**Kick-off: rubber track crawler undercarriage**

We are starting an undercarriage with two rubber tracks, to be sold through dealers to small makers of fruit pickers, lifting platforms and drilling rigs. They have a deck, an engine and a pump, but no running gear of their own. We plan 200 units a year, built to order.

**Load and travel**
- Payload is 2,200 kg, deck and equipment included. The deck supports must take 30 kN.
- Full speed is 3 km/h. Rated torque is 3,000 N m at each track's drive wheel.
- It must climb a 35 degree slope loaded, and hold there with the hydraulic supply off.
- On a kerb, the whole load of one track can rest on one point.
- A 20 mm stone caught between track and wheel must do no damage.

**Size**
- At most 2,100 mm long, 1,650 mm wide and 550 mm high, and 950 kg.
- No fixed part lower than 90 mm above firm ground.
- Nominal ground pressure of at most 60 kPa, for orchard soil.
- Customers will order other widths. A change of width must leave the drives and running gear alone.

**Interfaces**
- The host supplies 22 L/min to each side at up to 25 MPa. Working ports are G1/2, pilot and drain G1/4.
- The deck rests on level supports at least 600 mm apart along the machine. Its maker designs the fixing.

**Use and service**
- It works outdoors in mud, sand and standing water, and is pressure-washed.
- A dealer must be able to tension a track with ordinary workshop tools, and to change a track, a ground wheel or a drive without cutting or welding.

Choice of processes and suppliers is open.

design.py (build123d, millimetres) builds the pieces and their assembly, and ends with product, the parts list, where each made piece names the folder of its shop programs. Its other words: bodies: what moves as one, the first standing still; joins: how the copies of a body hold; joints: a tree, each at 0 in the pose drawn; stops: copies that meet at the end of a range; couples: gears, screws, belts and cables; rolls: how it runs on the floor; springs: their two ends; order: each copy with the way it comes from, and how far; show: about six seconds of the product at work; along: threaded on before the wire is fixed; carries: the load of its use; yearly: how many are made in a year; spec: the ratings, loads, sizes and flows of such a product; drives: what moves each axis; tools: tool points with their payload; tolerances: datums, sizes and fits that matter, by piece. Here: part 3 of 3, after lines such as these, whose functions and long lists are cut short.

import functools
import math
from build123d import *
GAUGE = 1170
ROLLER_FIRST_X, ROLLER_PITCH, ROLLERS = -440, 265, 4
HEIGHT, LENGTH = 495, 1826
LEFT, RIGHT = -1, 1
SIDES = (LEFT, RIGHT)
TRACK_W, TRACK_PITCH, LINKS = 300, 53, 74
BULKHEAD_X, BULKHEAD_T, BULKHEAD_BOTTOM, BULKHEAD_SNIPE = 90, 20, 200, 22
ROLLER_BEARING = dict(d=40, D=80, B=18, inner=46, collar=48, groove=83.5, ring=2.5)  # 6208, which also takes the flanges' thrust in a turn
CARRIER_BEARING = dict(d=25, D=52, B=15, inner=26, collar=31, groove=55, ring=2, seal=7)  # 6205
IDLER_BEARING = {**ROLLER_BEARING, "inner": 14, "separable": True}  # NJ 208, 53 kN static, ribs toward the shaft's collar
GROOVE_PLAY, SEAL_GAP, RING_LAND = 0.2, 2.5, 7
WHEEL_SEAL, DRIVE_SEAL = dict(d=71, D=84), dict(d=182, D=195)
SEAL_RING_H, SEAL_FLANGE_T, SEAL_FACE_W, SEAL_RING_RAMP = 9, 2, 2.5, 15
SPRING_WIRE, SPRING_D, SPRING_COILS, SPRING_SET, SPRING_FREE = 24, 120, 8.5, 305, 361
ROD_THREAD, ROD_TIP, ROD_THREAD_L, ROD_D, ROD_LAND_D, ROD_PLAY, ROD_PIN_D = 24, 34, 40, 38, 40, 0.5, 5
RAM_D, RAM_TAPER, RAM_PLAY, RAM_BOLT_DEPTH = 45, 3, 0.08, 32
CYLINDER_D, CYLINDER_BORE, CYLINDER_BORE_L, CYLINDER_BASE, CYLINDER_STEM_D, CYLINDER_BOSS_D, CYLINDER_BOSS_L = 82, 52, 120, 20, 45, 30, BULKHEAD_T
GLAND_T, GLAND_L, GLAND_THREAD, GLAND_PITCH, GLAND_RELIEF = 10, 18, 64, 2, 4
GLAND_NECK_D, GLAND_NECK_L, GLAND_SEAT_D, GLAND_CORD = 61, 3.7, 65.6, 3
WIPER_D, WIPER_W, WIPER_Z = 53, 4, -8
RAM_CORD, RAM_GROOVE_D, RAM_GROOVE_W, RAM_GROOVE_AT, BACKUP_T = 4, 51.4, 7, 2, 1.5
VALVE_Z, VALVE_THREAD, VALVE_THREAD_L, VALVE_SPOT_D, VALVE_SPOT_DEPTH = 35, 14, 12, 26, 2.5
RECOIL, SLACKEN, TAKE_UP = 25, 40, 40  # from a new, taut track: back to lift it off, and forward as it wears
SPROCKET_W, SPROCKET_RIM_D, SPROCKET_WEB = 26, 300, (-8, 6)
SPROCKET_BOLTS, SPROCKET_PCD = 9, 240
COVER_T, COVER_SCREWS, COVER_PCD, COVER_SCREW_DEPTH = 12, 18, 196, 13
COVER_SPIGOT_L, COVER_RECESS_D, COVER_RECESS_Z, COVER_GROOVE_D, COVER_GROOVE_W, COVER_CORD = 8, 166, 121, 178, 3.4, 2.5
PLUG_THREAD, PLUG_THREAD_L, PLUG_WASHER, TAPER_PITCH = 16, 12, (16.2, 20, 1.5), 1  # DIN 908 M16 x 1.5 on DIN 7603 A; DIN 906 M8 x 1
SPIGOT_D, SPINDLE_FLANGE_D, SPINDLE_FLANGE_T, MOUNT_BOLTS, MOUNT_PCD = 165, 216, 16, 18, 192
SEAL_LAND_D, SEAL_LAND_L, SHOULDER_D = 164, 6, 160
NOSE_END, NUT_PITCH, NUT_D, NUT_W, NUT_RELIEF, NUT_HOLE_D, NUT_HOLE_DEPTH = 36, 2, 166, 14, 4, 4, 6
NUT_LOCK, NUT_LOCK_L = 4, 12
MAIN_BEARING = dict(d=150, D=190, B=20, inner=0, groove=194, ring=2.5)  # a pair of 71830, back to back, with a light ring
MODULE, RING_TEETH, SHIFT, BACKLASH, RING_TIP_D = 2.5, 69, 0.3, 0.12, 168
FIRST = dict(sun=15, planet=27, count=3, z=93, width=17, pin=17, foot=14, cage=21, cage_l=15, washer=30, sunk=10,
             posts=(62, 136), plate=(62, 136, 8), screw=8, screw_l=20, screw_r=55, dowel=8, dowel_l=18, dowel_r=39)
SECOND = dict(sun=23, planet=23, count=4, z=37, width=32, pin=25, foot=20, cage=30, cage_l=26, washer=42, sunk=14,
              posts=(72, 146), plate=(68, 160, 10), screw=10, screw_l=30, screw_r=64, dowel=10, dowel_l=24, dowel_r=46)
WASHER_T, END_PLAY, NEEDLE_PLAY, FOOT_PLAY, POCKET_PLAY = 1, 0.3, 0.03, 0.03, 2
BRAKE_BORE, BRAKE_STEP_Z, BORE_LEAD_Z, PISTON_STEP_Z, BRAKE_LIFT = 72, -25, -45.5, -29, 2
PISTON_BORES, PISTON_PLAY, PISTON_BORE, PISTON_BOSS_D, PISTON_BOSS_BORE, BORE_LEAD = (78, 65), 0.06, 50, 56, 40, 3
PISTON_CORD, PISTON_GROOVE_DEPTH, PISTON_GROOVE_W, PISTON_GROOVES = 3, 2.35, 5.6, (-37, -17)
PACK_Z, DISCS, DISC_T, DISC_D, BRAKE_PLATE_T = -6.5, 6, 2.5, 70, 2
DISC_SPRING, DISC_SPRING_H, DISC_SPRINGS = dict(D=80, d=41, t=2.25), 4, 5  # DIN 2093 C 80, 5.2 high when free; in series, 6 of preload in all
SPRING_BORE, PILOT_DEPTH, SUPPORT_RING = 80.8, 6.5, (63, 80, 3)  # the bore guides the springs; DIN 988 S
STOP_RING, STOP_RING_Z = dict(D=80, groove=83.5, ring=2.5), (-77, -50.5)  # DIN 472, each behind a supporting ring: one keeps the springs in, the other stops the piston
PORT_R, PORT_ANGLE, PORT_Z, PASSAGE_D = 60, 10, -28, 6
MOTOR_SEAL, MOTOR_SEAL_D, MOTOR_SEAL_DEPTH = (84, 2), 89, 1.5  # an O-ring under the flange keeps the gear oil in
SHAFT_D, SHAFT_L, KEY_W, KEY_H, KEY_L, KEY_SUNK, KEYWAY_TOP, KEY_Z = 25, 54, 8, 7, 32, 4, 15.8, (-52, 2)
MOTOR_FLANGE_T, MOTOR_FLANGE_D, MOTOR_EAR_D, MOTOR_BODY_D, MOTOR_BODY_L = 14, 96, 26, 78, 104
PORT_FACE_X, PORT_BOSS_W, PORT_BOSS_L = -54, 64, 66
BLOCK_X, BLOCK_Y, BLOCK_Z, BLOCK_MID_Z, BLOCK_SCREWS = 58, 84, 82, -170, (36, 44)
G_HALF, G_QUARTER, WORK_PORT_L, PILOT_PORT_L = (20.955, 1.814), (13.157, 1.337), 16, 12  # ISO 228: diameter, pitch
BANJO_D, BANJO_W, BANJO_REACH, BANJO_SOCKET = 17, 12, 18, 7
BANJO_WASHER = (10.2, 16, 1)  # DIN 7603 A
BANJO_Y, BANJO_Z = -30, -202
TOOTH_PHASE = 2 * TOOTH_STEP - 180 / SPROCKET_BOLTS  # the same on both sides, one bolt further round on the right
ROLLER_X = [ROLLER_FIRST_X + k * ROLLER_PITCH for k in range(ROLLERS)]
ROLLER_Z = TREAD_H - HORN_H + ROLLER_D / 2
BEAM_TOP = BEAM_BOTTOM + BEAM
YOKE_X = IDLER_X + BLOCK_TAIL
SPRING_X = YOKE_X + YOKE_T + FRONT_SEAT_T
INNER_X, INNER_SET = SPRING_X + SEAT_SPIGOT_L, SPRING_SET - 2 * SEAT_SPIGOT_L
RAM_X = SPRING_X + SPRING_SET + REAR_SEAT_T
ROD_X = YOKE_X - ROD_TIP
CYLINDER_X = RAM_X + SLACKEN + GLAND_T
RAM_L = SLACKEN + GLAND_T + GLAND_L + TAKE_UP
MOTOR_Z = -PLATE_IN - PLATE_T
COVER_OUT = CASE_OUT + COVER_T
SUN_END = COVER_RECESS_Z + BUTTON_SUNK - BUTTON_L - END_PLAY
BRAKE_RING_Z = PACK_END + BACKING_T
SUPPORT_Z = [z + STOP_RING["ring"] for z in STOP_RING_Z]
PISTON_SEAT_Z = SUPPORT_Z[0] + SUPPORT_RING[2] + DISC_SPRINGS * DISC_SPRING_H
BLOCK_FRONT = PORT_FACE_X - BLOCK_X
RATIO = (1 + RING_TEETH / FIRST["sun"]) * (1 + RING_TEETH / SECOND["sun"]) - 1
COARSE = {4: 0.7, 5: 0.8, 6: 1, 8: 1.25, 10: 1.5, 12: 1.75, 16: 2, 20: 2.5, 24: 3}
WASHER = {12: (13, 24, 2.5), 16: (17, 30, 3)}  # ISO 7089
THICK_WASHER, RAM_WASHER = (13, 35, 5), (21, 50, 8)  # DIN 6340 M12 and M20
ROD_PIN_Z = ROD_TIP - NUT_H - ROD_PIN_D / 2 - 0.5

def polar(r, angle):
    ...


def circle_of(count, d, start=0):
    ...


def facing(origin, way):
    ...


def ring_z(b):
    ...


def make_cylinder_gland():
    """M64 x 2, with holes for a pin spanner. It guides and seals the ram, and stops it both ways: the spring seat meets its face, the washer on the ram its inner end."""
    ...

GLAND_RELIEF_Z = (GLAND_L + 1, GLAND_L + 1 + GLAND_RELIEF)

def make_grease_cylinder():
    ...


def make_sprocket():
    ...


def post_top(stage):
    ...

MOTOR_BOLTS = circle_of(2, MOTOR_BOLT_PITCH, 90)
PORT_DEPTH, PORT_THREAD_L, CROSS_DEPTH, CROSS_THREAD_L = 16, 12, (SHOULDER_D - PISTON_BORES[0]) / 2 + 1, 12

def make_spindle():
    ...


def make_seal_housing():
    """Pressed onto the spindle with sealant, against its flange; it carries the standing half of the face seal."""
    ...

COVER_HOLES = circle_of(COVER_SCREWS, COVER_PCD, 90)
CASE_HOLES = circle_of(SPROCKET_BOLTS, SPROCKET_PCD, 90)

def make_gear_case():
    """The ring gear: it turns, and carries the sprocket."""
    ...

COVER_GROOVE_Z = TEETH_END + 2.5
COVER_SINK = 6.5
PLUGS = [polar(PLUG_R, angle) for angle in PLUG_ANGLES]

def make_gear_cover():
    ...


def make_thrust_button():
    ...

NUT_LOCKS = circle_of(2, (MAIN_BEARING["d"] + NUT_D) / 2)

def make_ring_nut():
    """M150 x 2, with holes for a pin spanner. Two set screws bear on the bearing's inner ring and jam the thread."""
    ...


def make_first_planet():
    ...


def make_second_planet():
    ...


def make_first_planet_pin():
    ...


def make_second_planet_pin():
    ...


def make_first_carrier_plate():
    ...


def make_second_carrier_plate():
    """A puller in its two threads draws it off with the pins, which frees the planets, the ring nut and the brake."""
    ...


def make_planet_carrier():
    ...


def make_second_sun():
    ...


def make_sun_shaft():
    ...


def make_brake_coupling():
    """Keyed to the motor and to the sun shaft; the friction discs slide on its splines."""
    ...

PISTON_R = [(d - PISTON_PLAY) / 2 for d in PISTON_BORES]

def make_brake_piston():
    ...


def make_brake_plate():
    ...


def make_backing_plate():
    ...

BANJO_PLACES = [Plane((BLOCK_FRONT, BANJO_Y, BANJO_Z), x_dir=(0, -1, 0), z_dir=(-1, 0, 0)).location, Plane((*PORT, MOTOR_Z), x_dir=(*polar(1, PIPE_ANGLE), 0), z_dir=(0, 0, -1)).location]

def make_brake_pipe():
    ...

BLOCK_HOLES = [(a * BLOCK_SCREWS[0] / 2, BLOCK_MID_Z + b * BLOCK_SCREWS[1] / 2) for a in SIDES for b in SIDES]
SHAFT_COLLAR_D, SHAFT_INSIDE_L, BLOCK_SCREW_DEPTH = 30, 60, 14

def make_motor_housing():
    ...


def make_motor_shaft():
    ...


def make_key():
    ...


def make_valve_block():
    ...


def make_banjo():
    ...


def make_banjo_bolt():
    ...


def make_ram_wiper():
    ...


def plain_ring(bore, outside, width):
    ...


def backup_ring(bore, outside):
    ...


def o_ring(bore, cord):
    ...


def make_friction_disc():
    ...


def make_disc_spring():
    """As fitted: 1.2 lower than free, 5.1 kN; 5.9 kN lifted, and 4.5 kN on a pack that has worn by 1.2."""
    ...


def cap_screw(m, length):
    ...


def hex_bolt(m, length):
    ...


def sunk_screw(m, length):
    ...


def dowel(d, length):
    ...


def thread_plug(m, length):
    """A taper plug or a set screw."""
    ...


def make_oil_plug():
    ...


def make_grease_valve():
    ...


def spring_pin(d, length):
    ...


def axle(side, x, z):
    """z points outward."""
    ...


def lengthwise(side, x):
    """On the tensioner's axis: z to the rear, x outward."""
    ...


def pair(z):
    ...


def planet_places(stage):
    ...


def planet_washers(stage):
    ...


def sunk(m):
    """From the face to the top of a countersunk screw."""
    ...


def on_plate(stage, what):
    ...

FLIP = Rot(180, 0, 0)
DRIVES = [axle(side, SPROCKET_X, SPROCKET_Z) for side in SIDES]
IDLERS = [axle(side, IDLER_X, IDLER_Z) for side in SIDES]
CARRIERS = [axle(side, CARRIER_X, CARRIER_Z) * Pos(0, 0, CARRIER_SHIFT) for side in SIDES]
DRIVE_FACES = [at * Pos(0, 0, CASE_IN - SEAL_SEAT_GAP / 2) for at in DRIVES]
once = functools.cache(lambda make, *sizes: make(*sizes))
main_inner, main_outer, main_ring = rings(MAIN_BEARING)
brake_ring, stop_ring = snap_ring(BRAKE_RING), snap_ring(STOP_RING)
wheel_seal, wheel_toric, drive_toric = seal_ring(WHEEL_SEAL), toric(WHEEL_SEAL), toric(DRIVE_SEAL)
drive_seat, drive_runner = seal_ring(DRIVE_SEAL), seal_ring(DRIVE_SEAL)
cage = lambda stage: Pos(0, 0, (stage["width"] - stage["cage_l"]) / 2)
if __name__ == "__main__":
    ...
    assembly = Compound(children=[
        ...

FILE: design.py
        *[lengthwise(s, ROD_X + ROD_PIN_Z) * Rot(90, 0, 0) * once(spring_pin, ROD_PIN_D, 36) for s in SIDES],  # Rod spring pin
        *[lengthwise(s, RAM_X + RAM_L) * once(plain_ring, *RAM_WASHER) for s in SIDES],  # Ram stop washer
        *[lengthwise(s, RAM_X + RAM_L + RAM_WASHER[2]) * once(hex_bolt, 20, 35) for s in SIDES],  # Ram bolt with thread lock
        *[lengthwise(s, CYLINDER_X) * once(make_grease_cylinder) for s in SIDES],  # Grease cylinder
        *[lengthwise(s, CYLINDER_X) * once(make_cylinder_gland) for s in SIDES],  # Cylinder gland
        *[lengthwise(s, CYLINDER_X + GLAND_CORD / 2 + GROOVE_PLAY) * once(o_ring, 60, GLAND_CORD) for s in SIDES],  # Gland O-ring
        *[lengthwise(s, CYLINDER_X + WIPER_Z) * once(make_ram_wiper) for s in SIDES],  # Ram wiper
        *[lengthwise(s, CYLINDER_X + RAM_GROOVE_AT + (BACKUP_T + RAM_GROOVE_W) / 2) * once(o_ring, 44, RAM_CORD) for s in SIDES],  # Ram O-ring
        *[lengthwise(s, CYLINDER_X + RAM_GROOVE_AT) * once(backup_ring, RAM_D, RAM_GROOVE_D) for s in SIDES],  # Ram back-up ring
        *[lengthwise(s, CYLINDER_X + VALVE_Z) * facing((CYLINDER_D / 2 - VALVE_SPOT_DEPTH, 0, 0), (1, 0, 0)) * once(plain_ring, VALVE_THREAD + 0.2, 20, 1.5) for s in SIDES],  # Copper washer
        *[lengthwise(s, CYLINDER_X + VALVE_Z) * facing((CYLINDER_D / 2 - VALVE_SPOT_DEPTH + 1.5, 0, 0), (1, 0, 0)) * once(make_grease_valve) for s in SIDES],  # Grease valve
        *[lengthwise(s, BULKHEAD_X + BULKHEAD_T) * once(plain_ring, *THICK_WASHER) for s in SIDES],  # Cylinder washer
        *[lengthwise(s, BULKHEAD_X + BULKHEAD_T + THICK_WASHER[2]) * once(hex_bolt, 12, 25) for s in SIDES],  # Cylinder bolt with thread lock

        *[at * once(make_spindle) for at in DRIVES],  # Spindle
        *[at * Pos(*p, MOTOR_Z) * FLIP * once(cap_screw, 10, 35) for at in DRIVES for p in circle_of(MOUNT_BOLTS, MOUNT_PCD)],  # Drive screw
        *[at * facing((*polar(SHOULDER_D / 2 - 1, PORT_ANGLE), PORT_Z), (*polar(1, PORT_ANGLE), 0)) * once(thread_plug, 8, 8) for at in DRIVES],  # Passage plug
        *[at * once(make_gear_case) for at in DRIVES],  # Gear case
        *[at * end * main_inner for at in DRIVES for end in pair(0)],  # Main bearing inner ring
        *[at * end * main_outer for at in DRIVES for end in pair(0)],  # Main bearing outer ring
        *[at * FLIP * Pos(0, 0, ring_z(MAIN_BEARING)) * main_ring for at in DRIVES],  # Main snap ring
        *[at * once(make_seal_housing) for at in DRIVES],  # Seal housing
        *[at * FLIP * drive_seat for at in DRIVE_FACES],  # Face seal seat
        *[at * drive_runner for at in DRIVE_FACES],  # Face seal runner
        *[at * half * drive_toric for at in DRIVE_FACES for half in pair(0)],  # Face seal toric
        *[at * Pos(0, 0, MAIN_BEARING["B"]) * once(make_ring_nut) for at in DRIVES],  # Ring nut
        *[at * Pos(*p, MAIN_BEARING["B"] + NUT_LOCK_L) * once(thread_plug, NUT_LOCK, NUT_LOCK_L) for at in DRIVES for p in NUT_LOCKS],  # Nut lock screw
        *[at * Rot(0, 0, TOOTH_PHASE + (s == RIGHT) * 360 / SPROCKET_BOLTS) * once(make_sprocket) for s, at in zip(SIDES, DRIVES)],  # Sprocket
        *[at * Pos(*p, SPROCKET_WEB[1]) * once(plain_ring, *WASHER[12]) for at in DRIVES for p in CASE_HOLES],  # Sprocket washer
        *[at * Pos(*p, SPROCKET_WEB[1] + WASHER[12][2]) * once(cap_screw, 12, 35) for at in DRIVES for p in CASE_HOLES],  # Sprocket screw
        *[at * once(make_gear_cover) for at in DRIVES],  # Gear cover
        *[at * Pos(0, 0, COVER_GROOVE_Z + COVER_GROOVE_W / 2) * once(o_ring, 177.5, COVER_CORD) for at in DRIVES],  # Cover O-ring
        *[at * Pos(*p, COVER_OUT - COVER_SINK) * once(cap_screw, 6, 16) for at in DRIVES for p in COVER_HOLES],  # Cover screw
        *[at * Pos(*p, COVER_OUT) * once(plain_ring, *PLUG_WASHER) for at in DRIVES for p in PLUGS],  # Plug washer
        *[at * Pos(*p, COVER_OUT + PLUG_WASHER[2]) * once(make_oil_plug) for at in DRIVES for p in PLUGS],  # Oil plug
        *[at * Pos(0, 0, SUN_END + END_PLAY) * once(make_thrust_button) for at in DRIVES],  # Thrust button

        *[at * p * once(make_second_planet) for at in DRIVES for p in planet_places(SECOND)],  # Second planet
        *[at * p * once(make_second_planet_pin) for at in DRIVES for p in planet_places(SECOND)],  # Second planet pin
        *[at * p * cage(SECOND) * once(plain_ring, SECOND["pin"], SECOND["cage"], SECOND["cage_l"]) for at in DRIVES for p in planet_places(SECOND)],  # Second needle bearing
        *[at * p * once(plain_ring, SECOND["pin"] + 0.2, SECOND["washer"], WASHER_T) for at in DRIVES for p in planet_washers(SECOND)],  # Second thrust washer
        *[at * Pos(0, 0, post_top(SECOND)) * once(make_second_carrier_plate) for at in DRIVES],  # Second carrier plate
        *[at * p * FLIP * once(dowel, SECOND["dowel"], SECOND["dowel_l"]) for at in DRIVES for p in on_plate(SECOND, "dowel")],  # Second plate dowel
        *[at * p * sunk(SECOND["screw"]) * once(sunk_screw, SECOND["screw"], SECOND["screw_l"]) for at in DRIVES for p in on_plate(SECOND, "screw")],  # Second plate screw with thread lock
        *[at * once(make_second_sun) for at in DRIVES],  # Second sun
        *[at * once(make_planet_carrier) for at in DRIVES],  # Planet carrier
        *[at * p * once(make_first_planet) for at in DRIVES for p in planet_places(FIRST)],  # First planet
        *[at * p * once(make_first_planet_pin) for at in DRIVES for p in planet_places(FIRST)],  # First planet pin
        *[at * p * cage(FIRST) * once(plain_ring, FIRST["pin"], FIRST["cage"], FIRST["cage_l"]) for at in DRIVES for p in planet_places(FIRST)],  # First needle bearing
        *[at * p * once(plain_ring, FIRST["pin"] + 0.2, FIRST["washer"], WASHER_T) for at in DRIVES for p in planet_washers(FIRST)],  # First thrust washer
        *[at * Pos(0, 0, post_top(FIRST)) * once(make_first_carrier_plate) for at in DRIVES],  # First carrier plate
        *[at * p * FLIP * once(dowel, FIRST["dowel"], FIRST["dowel_l"]) for at in DRIVES for p in on_plate(FIRST, "dowel")],  # First plate dowel
        *[at * p * sunk(FIRST["screw"]) * once(sunk_screw, FIRST["screw"], FIRST["screw_l"]) for at in DRIVES for p in on_plate(FIRST, "screw")],  # First plate screw with thread lock
        *[at * once(make_sun_shaft) for at in DRIVES],  # Sun shaft

        *[at * once(make_brake_coupling) for at in DRIVES],  # Brake coupling
        *[at * Pos(0, 0, z) * once(make_key) for at in DRIVES for z in KEY_Z],  # Key
        *[at * Pos(0, 0, PACK_Z + k * (BRAKE_PLATE_T + DISC_T)) * once(make_brake_plate) for at in DRIVES for k in range(DISCS + 1)],  # Brake plate
        *[at * Pos(0, 0, PACK_Z + BRAKE_PLATE_T + k * (BRAKE_PLATE_T + DISC_T)) * once(make_friction_disc) for at in DRIVES for k in range(DISCS)],  # Brake friction disc
        *[at * once(make_backing_plate) for at in DRIVES],  # Backing plate
        *[at * Pos(0, 0, BRAKE_RING_Z) * brake_ring for at in DRIVES],  # Brake snap ring
        *[at * once(make_brake_piston) for at in DRIVES],  # Brake piston
        *[at * Pos(0, 0, PISTON_GROOVES[0] + BACKUP_T / 2) * once(o_ring, 73, PISTON_CORD) for at in DRIVES],  # Large piston O-ring
        *[at * Pos(0, 0, PISTON_GROOVES[1] - BACKUP_T / 2) * once(o_ring, 60, PISTON_CORD) for at in DRIVES],  # Small piston O-ring
        *[at * Pos(0, 0, PISTON_GROOVES[0] - PISTON_GROOVE_W / 2) * once(backup_ring, 2 * (PISTON_R[0] - PISTON_GROOVE_DEPTH), PISTON_BORES[0]) for at in DRIVES],  # Large piston back-up ring
        *[at * Pos(0, 0, PISTON_GROOVES[1] + PISTON_GROOVE_W / 2) * FLIP * once(backup_ring, 2 * (PISTON_R[1] - PISTON_GROOVE_DEPTH), PISTON_BORES[1]) for at in DRIVES],  # Small piston back-up ring
        *[at * Pos(0, 0, PISTON_SEAT_Z - (k + 0.5) * DISC_SPRING_H) * pair(-DISC_SPRING_H / 2)[k % 2] * once(make_disc_spring) for at in DRIVES for k in range(DISC_SPRINGS)],  # Brake disc spring
        *[at * Pos(0, 0, z) * once(plain_ring, *SUPPORT_RING) for at in DRIVES for z in SUPPORT_Z],  # Brake support washer
        *[at * Pos(0, 0, z) * stop_ring for at in DRIVES for z in STOP_RING_Z],  # Piston snap ring

        *[at * once(make_motor_housing) for at in DRIVES],  # Hydraulic motor housing
        *[at * once(make_motor_shaft) for at in DRIVES],  # Hydraulic motor shaft
        *[at * Pos(0, 0, MOTOR_Z + MOTOR_SEAL_DEPTH / 2) * once(o_ring, *MOTOR_SEAL) for at in DRIVES],  # Motor O-ring
        *[at * Pos(*p, MOTOR_Z - MOTOR_FLANGE_T) * FLIP * once(cap_screw, 12, 30) for at in DRIVES for p in MOTOR_BOLTS],  # Motor screw
        *[at * once(make_valve_block) for at in DRIVES],  # Valve block
        *[at * facing((BLOCK_FRONT, *p), (-1, 0, 0)) * once(cap_screw, 8, 70) for at in DRIVES for p in BLOCK_HOLES],  # Valve screw
        *[at * once(make_brake_pipe) for at in DRIVES],  # Brake pipe
        *[at * p * once(make_banjo) for at in DRIVES for p in BANJO_PLACES],  # Banjo
        *[at * p * Pos(0, 0, z) * once(plain_ring, *BANJO_WASHER) for at in DRIVES for p in BANJO_PLACES for z in (0, BANJO_W - BANJO_WASHER[2])],  # Banjo washer
        *[at * p * Pos(0, 0, BANJO_W) * once(make_banjo_bolt) for at in DRIVES for p in BANJO_PLACES],  # Banjo bolt
    ])


# ================================================================ product
BLUE, BLACK, STEEL = "#566170 paint", "#2b2b2e paint", "steel"
S355, C45, CRMO, CASE_STEEL, IRON = "structural steel S355", "steel C45", "alloy steel 42CrMo4", "case-hardening steel 16MnCr5", "ductile iron"
OUT, UPWARD, REAR = [0, 1, 0], [0, 0, 1], [1, 0, 0]
NAME = {LEFT: "left", RIGHT: "right"}
FRAME_PIECE = {LEFT: "Left side frame-1", RIGHT: "Right side frame-1"}

PER_SIDE = {"Guide bar": 4, "Diaphragm": 2, "Front diaphragm": 2, "Nose rib": 2, "Gusset": 2, "Beam cheek": 4, "Beam cap": 2, "Access screw": 2, "Track roller": ROLLERS, "Roller shaft": ROLLERS,
            **dict.fromkeys(("Roller bearing inner ring", "Roller bearing outer ring", "Roller snap ring", "Roller washer", "Roller bolt with thread lock"), 2 * ROLLERS),
            **dict.fromkeys(("Carrier bearing inner ring", "Carrier bearing outer ring", "Carrier snap ring", "Idler bearing inner ring", "Idler bearing outer ring", "Idler snap ring", "Face seal toric",
                             "Slide block", "Idler spring pin", "Main bearing inner ring", "Main bearing outer ring", "Key", "Piston snap ring", "Motor screw", "Banjo", "Banjo bolt", "Nut lock screw"), 2),
            "Yoke screw": 4, "Banjo washer": 4, "Valve screw": 4, "Drive screw": MOUNT_BOLTS, "Sprocket washer": SPROCKET_BOLTS, "Sprocket screw": SPROCKET_BOLTS, "Cover screw": COVER_SCREWS, "Oil plug": len(PLUGS), "Plug washer": len(PLUGS),
            "Brake plate": DISCS + 1, "Brake friction disc": DISCS, "Brake disc spring": DISC_SPRINGS, "Brake support washer": len(SUPPORT_Z),
            **{piece: n * (ROLLERS + 1) for piece, n in (("End collar", 2), ("Collar oil plug", 2), ("Wheel face seal ring", 4), ("Wheel face seal toric", 4))},
            **{f"{word} {piece}": stage["count"] * n for word, stage in (("First", FIRST), ("Second", SECOND))
               for piece, n in (("planet", 1), ("planet pin", 1), ("needle bearing", 1), ("thrust washer", 2), ("plate dowel", 1), ("plate screw with thread lock", 1))}}


def copies(side, *pieces):
    return [f"{piece}-{k + 1 + (side == RIGHT) * PER_SIDE.get(piece, 1)}" for piece in pieces for k in range(PER_SIDE.get(piece, 1))]


def one(side, piece, k=0):
    return copies(side, piece)[k]


def made(name, material, finish, **more):
    return {name: {"folder": name.lower().replace(" ", "_"), "material": material, "finish": finish, **more}}


def bought(name, what, finish=STEEL, material="steel", **more):
    return {name: {"bought": what, "finish": finish, "material": material, **more}}


def thread(male, d, pitch, start, end):
    return {"male": male, "d": d, "pitch": pitch, "from": list(start), "to": list(end)}


def bearing_set(word, b, kind, grams, ring="DIN 472"):
    what = f"{kind}, {b['d']} x {b['D']} x {b['B']}"
    return {**bought(f"{word} bearing inner ring", what, material="bearing steel 100Cr6", grams=round(0.3 * grams)), **bought(f"{word} bearing outer ring", what, material="bearing steel 100Cr6", grams=round(0.7 * grams)),
            **bought(f"{word} snap ring", f"circlip {ring} {b['D']} x {b['ring']}", "blackened steel", "spring steel", flexible=True),
            **(bought(f"{word} lip seal", f"shaft seal DIN 3760 {b['d']} x {b['D']} x {b['seal']} NBR", "black rubber", "rubber NBR") if "seal" in b else {})}


MOTOR = "two-speed orbital hydraulic motor 42 / 21 cm3, 25 MPa, 150 N m, 1000 rpm, SAE A flange"
FACE_SEAL, WHEEL_FACE_SEAL = [f"floating metal face seal {seal['d']} x {seal['D']} x {2 * SEAL_RING_H} with NBR torics" for seal in (DRIVE_SEAL, WHEEL_SEAL)]
TAPER_PLUG, TAPER_THREAD = "taper plug DIN 906 M8 x 1 with sealant", [thread(True, 8, TAPER_PITCH, (0, 0, 0), (0, 0, -8))]  # the taper is drawn straight
pieces = {
    **made("Left side frame", S355, BLUE), **made("Right side frame", S355, BLUE), **made("Inner skirt", S355, BLUE), **made("End plate", S355, BLUE), **made("Bulkhead", S355, BLUE), **made("Guide bar", S355, BLUE),
    **made("Diaphragm", S355, BLUE), **made("Nose rib", S355, BLUE), **made("Motor plate", S355, BLUE), **made("Motor guard", S355, BLUE), **made("Gusset", S355, BLUE), **made("Carrier post", S355, BLUE),
    **made("Crossbeam", S355, BLUE), **made("Beam cheek", S355, BLUE), **made("Beam cap", S355, BLUE), **made("Access plate", S355, BLUE),
    **made("Track roller", C45, BLACK), **made("Roller shaft", C45, "blackened steel"), **made("Carrier roller", C45, BLACK), **made("Carrier shaft", C45, "blackened steel"), **made("Carrier cap", C45, BLACK),
    **made("Idler", CRMO, BLACK), **made("Idler shaft", CRMO, "blackened steel"), **made("Slide block", C45, BLACK), **made("Yoke", S355, BLACK),
    **made("Front spring seat", C45, BLACK), **made("Rear spring seat", C45, BLACK), **made("Recoil spring", "spring steel", BLACK),
    **made("Tension rod", CRMO, "chrome", threads=[thread(True, ROD_THREAD, COARSE[ROD_THREAD], (0, 0, 0), (0, 0, ROD_THREAD_L))]),
    **made("Grease cylinder", C45, BLACK, threads=[thread(False, GLAND_THREAD, GLAND_PITCH, (0, 0, GLAND_NECK_L), (0, 0, GLAND_RELIEF_Z[0]))]),
    **made("Sprocket", CRMO, BLACK), **made("Gear case", CRMO, BLUE), **made("Gear cover", C45, BLUE), **made("Thrust button", "phosphor bronze", "bronze"),
    **made("Spindle", IRON, BLUE, threads=[thread(True, MAIN_BEARING["d"], NUT_PITCH, (0, 0, MAIN_BEARING["B"] - 1 + NUT_RELIEF), (0, 0, NOSE_END))]),
    **made("Ring nut", C45, "blackened steel", threads=[thread(False, MAIN_BEARING["d"], NUT_PITCH, (0, 0, 0), (0, 0, NUT_W))]),
    **made("First planet", CASE_STEEL, STEEL), **made("Second planet", CASE_STEEL, STEEL), **made("First planet pin", CASE_STEEL, STEEL), **made("Second planet pin", CASE_STEEL, STEEL),
    **made("Second sun", CASE_STEEL, STEEL), **made("Sun shaft", CASE_STEEL, STEEL), **made("Planet carrier", CRMO, STEEL),
    **made("Brake coupling", CRMO, STEEL), **made("Brake piston", C45, STEEL), **made("Brake plate", C45, STEEL), **made("Backing plate", IRON, STEEL), **made("Brake pipe", "mild steel S235", "zinc steel"),
    **made("Front diaphragm", S355, BLUE), **made("End collar", C45, BLACK), **made("Seal housing", C45, BLUE), **made("First carrier plate", C45, STEEL), **made("Second carrier plate", C45, STEEL),
    **made("Cylinder gland", IRON, BLACK, threads=[thread(True, GLAND_THREAD, GLAND_PITCH, (0, 0, GLAND_NECK_L), (0, 0, GLAND_L))]), **made("Inner recoil spring", "spring steel", BLACK),

    **bought("Rubber track", f"rubber track {TRACK_W} x {TRACK_PITCH} x {LINKS} with forged steel cores and steel cords", "#605c60 rubber", "rubber NR", grams=120000),
    **bearing_set("Roller", ROLLER_BEARING, "ball bearing 6208 C3", 370), **bearing_set("Idler", IDLER_BEARING, "cylindrical roller bearing NJ 208 E C3", 390),
    **bearing_set("Carrier", CARRIER_BEARING, "ball bearing 6205 C3", 130), **bearing_set("Main", MAIN_BEARING, "ball bearing 71830 angular contact", 1150, "SB"),
    **bought("Face seal seat", FACE_SEAL, material="cast iron"), **bought("Face seal runner", FACE_SEAL, material="cast iron"), **bought("Face seal toric", FACE_SEAL, "black rubber", "rubber NBR"),
    **bought("Wheel face seal ring", WHEEL_FACE_SEAL, material="cast iron"), **bought("Wheel face seal toric", WHEEL_FACE_SEAL, "black rubber", "rubber NBR"),
    **bought("Hydraulic motor housing", MOTOR, BLUE, "cast iron", grams=6300, threads=[thread(False, 8, COARSE[8], (PORT_FACE_X, *p), (PORT_FACE_X + BLOCK_SCREW_DEPTH, *p)) for p in BLOCK_HOLES]),
    **bought("Hydraulic motor shaft", MOTOR, grams=700),
    **bought("Valve block", "counterbalance valve block with brake release shuttle, 25 MPa, 40 L/min, set to 32 MPa, pilot ratio 4.5, G1/2", BLUE, grams=2500,
             threads=[thread(False, 10, 1, (BLOCK_FRONT, BANJO_Y, BANJO_Z), (BLOCK_FRONT + PORT_THREAD_L, BANJO_Y, BANJO_Z)),
                      thread(False, *G_QUARTER, (BLOCK_FRONT, 0, BLOCK_MID_Z), (BLOCK_FRONT + PILOT_PORT_L, 0, BLOCK_MID_Z)),
                      *[thread(False, *G_HALF, *[(BLOCK_FRONT + BLOCK_X / 2, way * (BLOCK_Y / 2 - depth), BLOCK_MID_Z) for depth in (1, WORK_PORT_L)]) for way in SIDES]]),
    **bought("Banjo", "banjo eye DIN 7642 for 6 mm pipe", "zinc steel"),
    **bought("Banjo bolt", "banjo bolt DIN 7643 M10 x 1", "zinc steel", threads=[thread(True, 10, 1, (0, 0, -BANJO_W + 2), (0, 0, -BANJO_W - 8))]),
    **bought("Oil plug", "screw plug DIN 908 M16 x 1.5", BLUE, threads=[thread(True, PLUG_THREAD, 1.5, (0, 0, 0), (0, 0, -PLUG_THREAD_L))]),
    **bought("Plug washer", "sealing washer DIN 7603 A 16 x 20", BLUE, "copper"),
    **{name: piece for word in ("Passage", "Carrier", "Collar oil") for name, piece in bought(f"{word} plug", TAPER_PLUG, "blackened steel", threads=TAPER_THREAD).items()},
    **bought("Grease valve", "track adjuster grease valve M14 x 1.5 with nipple", "zinc steel", threads=[thread(True, VALVE_THREAD, 1.5, (0, 0, 0), (0, 0, -VALVE_THREAD_L))]),
    **bought("Copper washer", "sealing washer DIN 7603 A 14 x 20", "copper", "copper"), **bought("Banjo washer", "sealing washer DIN 7603 A 10 x 16", "copper", "copper"),
    **{name: piece for word, size in (("Ram", "45 x 51.4"), ("Large piston", "73.3 x 78"), ("Small piston", "60.3 x 65"))
       for name, piece in bought(f"{word} back-up ring", f"back-up ring {size} x {BACKUP_T} PTFE, split", "white plastic", "PTFE", flexible=True).items()},
    **bought("Ram wiper", "rod wiper 45 x 53 x 4 NBR", "black rubber", "rubber NBR"), **bought("Ram stop washer", "heavy washer DIN 6340 M20, quenched and tempered", "blackened steel"),
    **bought("First needle bearing", "needle roller cage K 17 x 21 x 15", material="bearing steel 100Cr6"), **bought("Second needle bearing", "needle roller cage K 25 x 30 x 26", material="bearing steel 100Cr6"),
    **bought("First thrust washer", "thrust washer AS 1730", material="bearing steel 100Cr6"), **bought("Second thrust washer", "thrust washer AS 2542", material="bearing steel 100Cr6"),
    **bought("Key", "parallel key DIN 6885 A 8 x 7 x 32"),
    **bought("Brake friction disc", "sintered wet brake friction disc 70 x 2.5, 30 teeth, pack of six 220 N m", "bronze"),
    **bought("Brake disc spring", "disc spring DIN 2093 C 80 x 41 x 2.25, 5.1 kN as fitted", "blackened steel", "spring steel"),
    **bought("Brake snap ring", "circlip DIN 472 72 x 2.5", "blackened steel", "spring steel", flexible=True),
    **bought("Piston snap ring", "circlip DIN 472 80 x 2.5", "blackened steel", "spring steel", flexible=True), **bought("Brake support washer", "supporting ring DIN 988 S 63 x 80 x 3", material="spring steel"),
    **bought("Idler spring pin", "spring pin ISO 8752 8 x 55", "blackened steel", "spring steel"), **bought("Rod spring pin", "spring pin ISO 8752 5 x 36", "blackened steel", "spring steel"),
    **{name: {"bought": f"ORING {size}", "material": "rubber NBR"} for name, size in (("Ram O-ring", "44x4"), ("Cover O-ring", "177.5x2.5"), ("Gland O-ring", "60x3"), ("Large piston O-ring", "73x3"), ("Small piston O-ring", "60x3"), ("Motor O-ring", "84x2"))},  # 90 Shore A on the ram and the piston
    **{name: {"bought": what, "finish": finish} for name, what, finish in (
        ("Access screw", "ISO10642 M8x16", "blackened steel"), ("Roller bolt with thread lock", "ISO4017 M16x40", BLUE), ("Roller washer", "ISO7089 M16", BLUE), ("Clamp screw", "ISO4762 M10x35", "blackened steel"),
        ("Nut lock screw", "ISO4026 M4x12", "blackened steel"), ("Yoke screw", "ISO4762 M12x45", "blackened steel"), ("Rod nut", "ISO4032 M24", "zinc steel"),
        ("First plate screw with thread lock", "ISO10642 M8x20", "blackened steel"), ("Second plate screw with thread lock", "ISO10642 M10x30", "blackened steel"),
        ("First plate dowel", "ISO2338 8x18", STEEL), ("Second plate dowel", "ISO2338 10x24", STEEL), ("Ram bolt with thread lock", "ISO4017 M20x35", "blackened steel"),
        ("Cylinder bolt with thread lock", "ISO4017 M12x25", "zinc steel"), ("Drive screw", "ISO4762 M10x35", BLUE), ("Sprocket washer", "ISO7089 M12", "blackened steel"),
        ("Sprocket screw", "ISO4762 M12x35", "blackened steel"), ("Cover screw", "ISO4762 M6x16", BLUE), ("Motor screw", "ISO4762 M12x30", BLUE), ("Valve screw", "ISO4762 M8x70", BLUE))},
    **bought("Cylinder washer", "heavy washer DIN 6340 M12", "zinc steel"),
}

bodies, joins, joints, couples, stops, springs, drives = {"frame": []}, [], [], [], [], [], []
frames, order = [], []


def put(way, travel, *names):
    return {"put": list(names), "from": list(way), "travel": travel}


def put_between(way, travel, *names):
    """Brought in from the rear, between the two drives."""
    return {"put": list(names), "path": [scaled(way, travel), scaled(REAR, 500)]}


def scaled(way, k):
    return [k * v for v in way]


def point(place):
    return [round(v, 3) for v in place.position]


def hinge(name, on, place, names):
    bodies[name] = names
    joints.append({"name": name, "type": "hinge", "on": on, "moves": name, "at": point(place), "axis": [0, -1, 0]})


def bearing_steps(side, word, first, ends):
    """A wheel's two bearings are pressed in from its ends, each with its snap ring behind it."""
    return [step for k, way in enumerate(ends, first) for step in (put(way, 130, one(side, f"{word} bearing inner ring", k), one(side, f"{word} bearing outer ring", k)), put(way, 130, one(side, f"{word} snap ring", k)))]


def seal_half(side, wheel, end, turning):
    """A ring with its toric. The wheels of a side count from the front roller to the rear one, then the idler."""
    return [one(side, f"Wheel face seal {piece}", 4 * wheel + 2 * end + turning) for piece in ("ring", "toric")]


def seal_halves(side, wheel, turning):
    return [piece for end in range(2) for piece in seal_half(side, wheel, end, turning)]


def sealed_wheel(name, side, wheel, ends, steps):
    """Each half of a face seal is snapped behind the lip of its seat; the collars are pressed on, and the wheel is filled with oil and plugged."""
    each = list(enumerate(ends))
    return [*[{"group": f"{name} collar {end + 1}", "steps": [{"put": [one(side, "End collar", 2 * wheel + end)]}, put(scaled(way, -1), 15, *seal_half(side, wheel, end, False))]} for end, way in each],
            {"group": name, "steps": [*steps, *[step for end, way in each for step in (put(way, 70, *seal_half(side, wheel, end, True)), put(way, 70, f"@{name} collar {end + 1}"))],
                                      *[put(way, 50, one(side, "Collar oil plug", 2 * wheel + end)) for end, way in each]]}]


for side, drive, idler, carrier in zip(SIDES, DRIVES, IDLERS, CARRIERS):
    n, channel, track = NAME[side], FRAME_PIECE[side], f"Rubber track-{1 + (side == RIGHT)}"
    every, a = functools.partial(copies, side), functools.partial(one, side)
    out, inward, front, down = scaled(OUT, side), scaled(OUT, -side), scaled(REAR, -1), scaled(UPWARD, -1)
    ends = (out, inward)

    # the side frame is MAG-welded in a jig
    joins += [[piece, channel, "weld"] for piece in every("Inner skirt", "End plate", "Bulkhead", "Diaphragm", "Front diaphragm", "Guide bar", "Nose rib", "Carrier post", "Beam cap")]
    joins += [[piece, a("Inner skirt"), "weld"] for piece in every("Front diaphragm")] + [[piece, a("Front diaphragm"), "weld"] for piece in every("Guide bar")]
    joins += [[piece, a("End plate"), "weld"] for piece in every("Inner skirt", "Motor plate", "Motor guard", "Gusset")] + [[piece, a("Motor plate"), "weld"] for piece in every("Motor guard", "Gusset")]
    joins += [[f"Crossbeam-{k + 1}", piece, "weld"] for k in range(2) for piece in (channel, a("Beam cap", k), a("Beam cheek", 2 * k), a("Beam cheek", 2 * k + 1))]
    joins += [[cheek, piece, "weld"] for k, cheek in enumerate(every("Beam cheek")) for piece in (channel, a("Beam cap", k // 2))]
    frames.append({"group": f"{n} frame", "steps": [
        {"put": [channel]}, put(down, 220, *every("Bulkhead", "Diaphragm", "Front diaphragm")), put(front, 530, *every("Guide bar")), put(down, 20, a("Inner skirt")), put(out, 40, *every("Nose rib")), put(UPWARD, 100, a("Carrier post")),
        put(REAR, 40, a("End plate")), put(REAR, 60, a("Motor plate")), put(inward, 100, a("Motor guard")), put(REAR, 100, *every("Gusset"))]})

    # idler and tensioner
    bodies[f"{n} ram"] = every("Tension rod", "Rod nut", "Rod spring pin", "Rear spring seat", "Ram stop washer", "Ram bolt with thread lock")
    idler_collars = every("End collar")[-2:]
    bodies[f"{n} yoke"] = [*every("Yoke", "Yoke screw", "Front spring seat", "Slide block", "Idler shaft", "Idler spring pin", "Idler bearing inner ring"),
                           *idler_collars, *every("Collar oil plug")[-2:], *seal_halves(side, ROLLERS, False)]
    # grease behind the valve holds the adjuster's setting; 0 is a new track, and the ram comes out by TAKE_UP as the track stretches and wears
    joints += [{"name": f"{n} adjuster", "type": "slide", "on": "frame", "moves": f"{n} ram", "at": point(lengthwise(side, CYLINDER_X)), "axis": REAR, "range": [-TAKE_UP, SLACKEN], "holds_by": "load"},
               {"name": f"{n} recoil", "type": "slide", "on": f"{n} ram", "moves": f"{n} yoke", "at": point(lengthwise(side, YOKE_X)), "axis": REAR, "range": [0, RECOIL]}]
    hinge(f"{n} idler", f"{n} yoke", idler, [*every("Idler", "Idler bearing outer ring", "Idler snap ring"), *seal_halves(side, ROLLERS, True)])
    stops += [{"joint": f"{n} adjuster", "at": SLACKEN, "between": [a("Rear spring seat"), a("Cylinder gland")]}, {"joint": f"{n} adjuster", "at": -TAKE_UP, "between": [a("Ram stop washer"), a("Cylinder gland")]},
              {"joint": f"{n} recoil", "at": 0, "between": [a("Yoke"), a("Rod nut")]}, {"joint": f"{n} recoil", "at": RECOIL, "between": [a("Front spring seat"), a("Tension rod")]}]
    springs += [{"copy": a(piece), "from": [f"{n} yoke", point(lengthwise(side, x))], "to": [f"{n} ram", point(lengthwise(side, x + length))]}
                for piece, x, length in (("Recoil spring", SPRING_X, SPRING_SET), ("Inner recoil spring", INNER_X, INNER_SET))]
    joins += [[piece, a("Idler"), "press"] for piece in every("Idler bearing outer ring")] + [[piece, a("Idler shaft"), "press"] for piece in every("Idler bearing inner ring", "Idler spring pin") + idler_collars]
    joins += [[piece, a("Tension rod"), "press"] for piece in every("Rod spring pin", "Rear spring seat")]
    order += [
        *sealed_wheel(f"{n} idler wheel", side, ROLLERS, ends, [{"put": [a("Idler")]}, put(out, 170, a("Idler shaft")), *bearing_steps(side, "Idler", 0, ends)]),
        {"group": f"{n} idler", "steps": [{"put": [f"@{n} idler wheel"]}, *[put(way, 70, a("Slide block", k)) for k, way in enumerate(ends)], put(UPWARD, 70, *every("Idler spring pin"))]},
        {"group": f"{n} spring cage", "steps": [{"put": [a("Tension rod")]}, *[put(front, 390, a(piece)) for piece in ("Rear spring seat", "Inner recoil spring", "Recoil spring", "Front spring seat", "Yoke")],
                                                put(front, 40, a("Rod nut")), put(UPWARD, 40, a("Rod spring pin"))]},
        {"group": f"{n} gland", "steps": [{"put": [a("Cylinder gland")]}, *[put(REAR, 30, piece) for piece in every("Ram back-up ring", "Ram O-ring", "Gland O-ring")], put(front, 15, a("Ram wiper"))]},
        {"group": f"{n} tensioner", "steps": [{"put": [f"@{n} idler"]}, put(REAR, 60, f"@{n} spring cage"), put(REAR, 50, *every("Yoke screw")), put(REAR, 80, f"@{n} gland"),
                                              put(REAR, 10, a("Ram stop washer")), put(REAR, 40, a("Ram bolt with thread lock")), put(REAR, 90, a("Grease cylinder"))]},
        put(front, 880, f"@{n} tensioner"), put(REAR, 10, a("Cylinder washer")), put(REAR, 30, a("Cylinder bolt with thread lock")), put(out, 90, a("Copper washer")), put(out, 90, a("Grease valve"))]

    # rollers
    for k in range(ROLLERS):
        name, two = f"{n} roller {k + 1}", lambda *names: [a(piece, 2 * k + j) for piece in names for j in range(2)]
        hinge(name, "frame", axle(side, ROLLER_X[k], ROLLER_Z), [a("Track roller", k), *two("Roller bearing outer ring", "Roller snap ring"), *seal_halves(side, k, True)])
        joins += [[piece, a("Track roller", k), "press"] for piece in two("Roller bearing outer ring")] + [[piece, a("Roller shaft", k), "press"] for piece in two("Roller bearing inner ring", "End collar")]
        couples.append({"follows": name, "drive": f"{n} sprocket", "between": [a("Track roller", k), a("Sprocket")], "belt": track})
        order += [*sealed_wheel(name, side, k, ends, [{"put": [a("Track roller", k)]}, put(out, 200, a("Roller shaft", k)), *bearing_steps(side, "Roller", 2 * k, ends)]), put(down, 120, f"@{name}")]
    order += [put(way, 50, *every(piece)[k::2]) for piece in ("Roller washer", "Roller bolt with thread lock") for k, way in enumerate(ends)]
    hinge(f"{n} carrier roller", "frame", carrier, every("Carrier roller", "Carrier bearing outer ring", "Carrier snap ring", "Carrier lip seal", "Carrier cap", "Carrier plug"))
    joins += [[piece, a("Carrier roller"), "press"] for piece in every("Carrier bearing outer ring", "Carrier lip seal", "Carrier cap")]
    joins += [[piece, a("Carrier shaft"), "press"] for piece in every("Carrier bearing inner ring")] + [[a("Carrier shaft"), a("Carrier post"), "clamp"]]
    couples += [{"follows": f"{n} {wheel.lower()}", "drive": f"{n} sprocket", "between": [a(wheel), a("Sprocket")], "belt": track} for wheel in ("Idler", "Carrier roller")]
    order += [{"group": f"{n} carrier roller", "steps": [{"put": [a("Carrier roller")]}, put(inward, 130, a("Carrier shaft")), *bearing_steps(side, "Carrier", 0, ends), put(inward, 50, a("Carrier lip seal")),
                                                         put(out, 30, a("Carrier cap")), put(out, 20, a("Carrier plug"))]},
              put(out, 60, f"@{n} carrier roller"), put(UPWARD, 50, a("Clamp screw"))]

    hinge(f"{n} sprocket", "frame", drive, every("Gear case", "Sprocket", "Sprocket washer", "Sprocket screw", "Gear cover", "Cover O-ring", "Cover screw", "Oil plug", "Plug washer", "Thrust button",
                                                 "Main bearing outer ring", "Main snap ring", "Face seal runner") + [a("Face seal toric")])
    hinge(f"{n} motor", "frame", drive, every("Hydraulic motor shaft", "Key", "Brake coupling", "Brake friction disc", "Sun shaft"))
    hinge(f"{n} planet carrier", "frame", drive, every("Second sun", "Planet carrier", "First planet pin", "First thrust washer", "First carrier plate", "First plate dowel", "First plate screw with thread lock"))
    sun_ratio, planet_steps = -RING_TEETH / SECOND["sun"], {}
    for word, stage, on, ratio in (("Second", SECOND, "frame", 1), ("First", FIRST, f"{n} planet carrier", 1 - sun_ratio)):
        for k, place in enumerate(planet_places(stage)):
            name = f"{n} {word.lower()} planet {k + 1}"
            hinge(name, on, drive * place, [a(f"{word} planet", k), a(f"{word} needle bearing", k)])
            couples.append({"follows": name, "drive": f"{n} sprocket", "ratio": ratio * RING_TEETH / stage["planet"], "between": [a(f"{word} planet", k), a("Gear case")], "planet": True})
        joins += [[piece, a(f"{word} carrier plate"), "press"] for piece in every(f"{word} planet pin", f"{word} plate dowel")]
        washers = every(f"{word} thrust washer")
        planet_steps[word] = [put(out, 100, *names) for names in (washers[::2], every(f"{word} planet"), every(f"{word} needle bearing"), washers[1::2],
                                                                  *[every(f"{word} {piece}") for piece in ("planet pin", "carrier plate", "plate dowel", "plate screw with thread lock")])]
    couples += [{"follows": f"{n} planet carrier", "drive": f"{n} second planet 1", "ratio": -SECOND["planet"] / SECOND["sun"], "between": [a("Second sun"), a("Second planet")], "planet": True},
                {"follows": f"{n} motor", "drive": f"{n} first planet 1", "ratio": -RATIO * FIRST["planet"] / (RING_TEETH * (1 - sun_ratio)), "between": [a("Sun shaft"), a("First planet")], "planet": True}]
    # the full torque comes in low range, at half the speed, and the full speed in high range, at half the torque
    drives.append({"joint": f"{n} sprocket", "by": [a("Hydraulic motor housing"), a("Hydraulic motor shaft")], "rated": 3000, "peak": 3000, "speed": 270, "brake": True})
    joins += [[piece, a("Gear case"), "press"] for piece in every("Main bearing outer ring")] + [[piece, a("Spindle"), "press"] for piece in every("Main bearing inner ring", "Seal housing")]
    joins += [[a("Planet carrier"), a("Second sun"), "press"], [a("Thrust button"), a("Gear cover"), "press"], *[[a("Brake pipe"), eye, "solder"] for eye in every("Banjo")]]  # the pipe is torch-brazed
    plates, discs, along = every("Brake plate"), every("Brake friction disc"), lambda place, way: [round(v, 4) for v in (drive * place * Pos(*way)).position - (drive * place).position]
    order += [
        {"group": f"{n} case", "steps": [{"put": [a("Gear case")]}, *[put(inward, 80, a("Main bearing inner ring", k), a("Main bearing outer ring", k)) for k in range(2)],
                                         put(inward, 40, a("Main snap ring")), put(inward, 30, a("Face seal runner"), a("Face seal toric"))]},
        {"group": f"{n} input shaft", "steps": [{"put": [a("Sun shaft")]}, put(REAR, 10, a("Key", 1))]},
        {"group": f"{n} first stage", "steps": [{"put": [a("Second sun")]}, put(out, 20, a("Planet carrier")), *planet_steps["First"]]},
        {"group": f"{n} cover", "steps": [{"put": [a("Gear cover")]}, put(inward, 20, a("Thrust button")), put(inward, 15, a("Cover O-ring"))]},
        {"group": f"{n} piston", "steps": [{"put": [a("Brake piston")]}, *[put(way, 25, a(f"{word} piston {ring}")) for word, way in (("Large", inward), ("Small", out)) for ring in ("O-ring", "back-up ring")]]},
        {"group": f"{n} gearbox", "steps": [
            {"put": [a("Spindle")]}, put(along(Rot(0, 0, PORT_ANGLE), (1, 0, 0)), 15, a("Passage plug")), put(inward, 100, f"@{n} piston"), *[put(inward, 50, a(piece, 1)) for piece in ("Brake support washer", "Piston snap ring")], put(out, 160, a("Brake coupling")),
            *[put(out, 90, piece) for both in zip(plates, discs) for piece in both], put(out, 60, plates[-1]), put(out, 60, a("Backing plate")), put(out, 60, a("Brake snap ring")),
            *[put(inward, 50, piece) for piece in [*every("Brake disc spring"), a("Brake support washer"), a("Piston snap ring")]],  # upright, under a press; the brake then holds without the motor
            put(out, 130, a("Seal housing")), put(out, 130, a("Face seal seat"), a("Face seal toric", 1)),
            put(out, 120, f"@{n} case"), put(out, 110, a("Ring nut")), put(out, 110, *every("Nut lock screw")), *planet_steps["Second"], put(out, 100, f"@{n} first stage"), put(out, 170, f"@{n} input shaft"),
            put(out, 20, f"@{n} cover"), put(out, 25, *every("Cover screw")), put(out, 10, *every("Plug washer")), put(out, 20, *every("Oil plug"))]},
        {"group": f"{n} motor", "steps": [{"put": every("Hydraulic motor housing", "Hydraulic motor shaft")}, put(REAR, 10, a("Key", 0)), put(front, 20, a("Valve block")), put(front, 80, *every("Valve screw"))]},
        {"group": f"{n} brake line", "steps": [{"put": [a("Brake pipe")]}, *[put(along(place, (-1, 0, 0)), 12, eye) for place, eye in zip(BANJO_PLACES, every("Banjo"))]]},
        put(out, 60, f"@{n} gearbox"), put_between(inward, 130, *every("Drive screw")),
        put_between(inward, 110, a("Motor O-ring")), put_between(inward, 150, f"@{n} motor"), put_between(inward, 190, *every("Motor screw")), put(front, 25, a("Banjo washer", 0)), put_between(inward, 180, a("Banjo washer", 2)),
        put_between(inward, 170, f"@{n} brake line"), *[put(front, 25, piece) for piece in (a("Banjo washer", 1), a("Banjo bolt", 0))],
        *[put_between(inward, 180, piece) for piece in (a("Banjo washer", 3), a("Banjo bolt", 1))],
        put(out, 160, a("Sprocket")), put(out, 20, *every("Sprocket washer")), put(out, 45, *every("Sprocket screw")),
        {"put": [track], "in_place": "wound"},  # levered on with the idler drawn back, then tensioned with the grease gun
        put(out, 20, a("Access plate")), put(out, 25, *every("Access screw"))]

order = [*frames, {"put": ["@left frame"]}, put(OUT, 100, "Crossbeam-1", "Crossbeam-2"), put(OUT, 100, "@right frame"),
         *[put(UPWARD, 120, *copies(LEFT, piece), *copies(RIGHT, piece)) for piece in ("Beam cheek", "Beam cap")], *order]

# Supply: there is no electric part. The host gives each side 22 L/min at up to 25 MPa through the valve block's two G1/2 ports, with a G1/4 speed pilot and a G1/4 case drain;
# its hoses are left out. The shuttle in the block passes the working pressure through the brake pipe to the brake piston, which frees the discs at 4 MPa, before the
# counterbalance valves open. With the host's valves in neutral, or its emergency stop pressed, they shut and the disc springs close the brake: 4700 N m at the sprocket.
# Cap screws are class 12.9 and hexagon bolts 10.9; all of them, and the access plates' screws, are tightened to torque with medium thread lock.
product = {
    "name": "Rubber track crawler undercarriage",
    "yearly": 200,
    "pieces": pieces, "bodies": bodies, "joins": joins, "joints": joints, "stops": stops, "couples": couples, "springs": springs, "drives": drives, "order": order,
    "tools": [{"on": "Crossbeam-1", "at": [0, 0, BEAM_TOP], "payload_kg": 2200}],  # the host's deck lies on both crossbeams, and its load acts between them
    "carries": [{"on": ["Crossbeam-1", "Crossbeam-2"], "newtons": 30000}],
    "tolerances": {"together": [["Spindle", "Second carrier plate"], ["Planet carrier", "First carrier plate"]]},
    "rolls": {"along": [-1, 0, 0], "wheels": [[f"{NAME[s]} sprocket", one(s, "Sprocket")] for s in SIDES]},
    "show": [{"move": {"roll": 1300}, "seconds": 2.2},
             *[{"move": {f"{n} {joint}": to for n in NAME.values()}, "seconds": 0.4} for joint, travel in (("recoil", RECOIL), ("adjuster", SLACKEN)) for to in (travel, 0)],
             {"move": {"roll": 0}, "seconds": 2.2}],
    "spec": {"size": [LENGTH, GAUGE + TRACK_W, HEIGHT], "grams": 800000, "use": "vehicle, outdoor",
             "mates": [[one(s, "Valve block"), "G1/2"] for s in SIDES],
             "loads": [{"joint": "left sprocket", "newton_metres": 3000}, {"on": "Idler-1", "newtons": 32400, "way": REAR},  # both runs of the track, in reverse at full torque
                       {"in": "Grease cylinder-1", "bar": 305}, {"in": "Brake pipe-1", "bar": 250}],
             "flows": [{"of": "oil", "bar": 250, "bore": 3, "in": point(at * BANJO_PLACES[0] * Pos(0, 0, -4)), "out": point(at * Pos(*polar(sum(PISTON_BORES) / 4, PORT_ANGLE), BRAKE_STEP_Z - 2))} for at in DRIVES]},
}
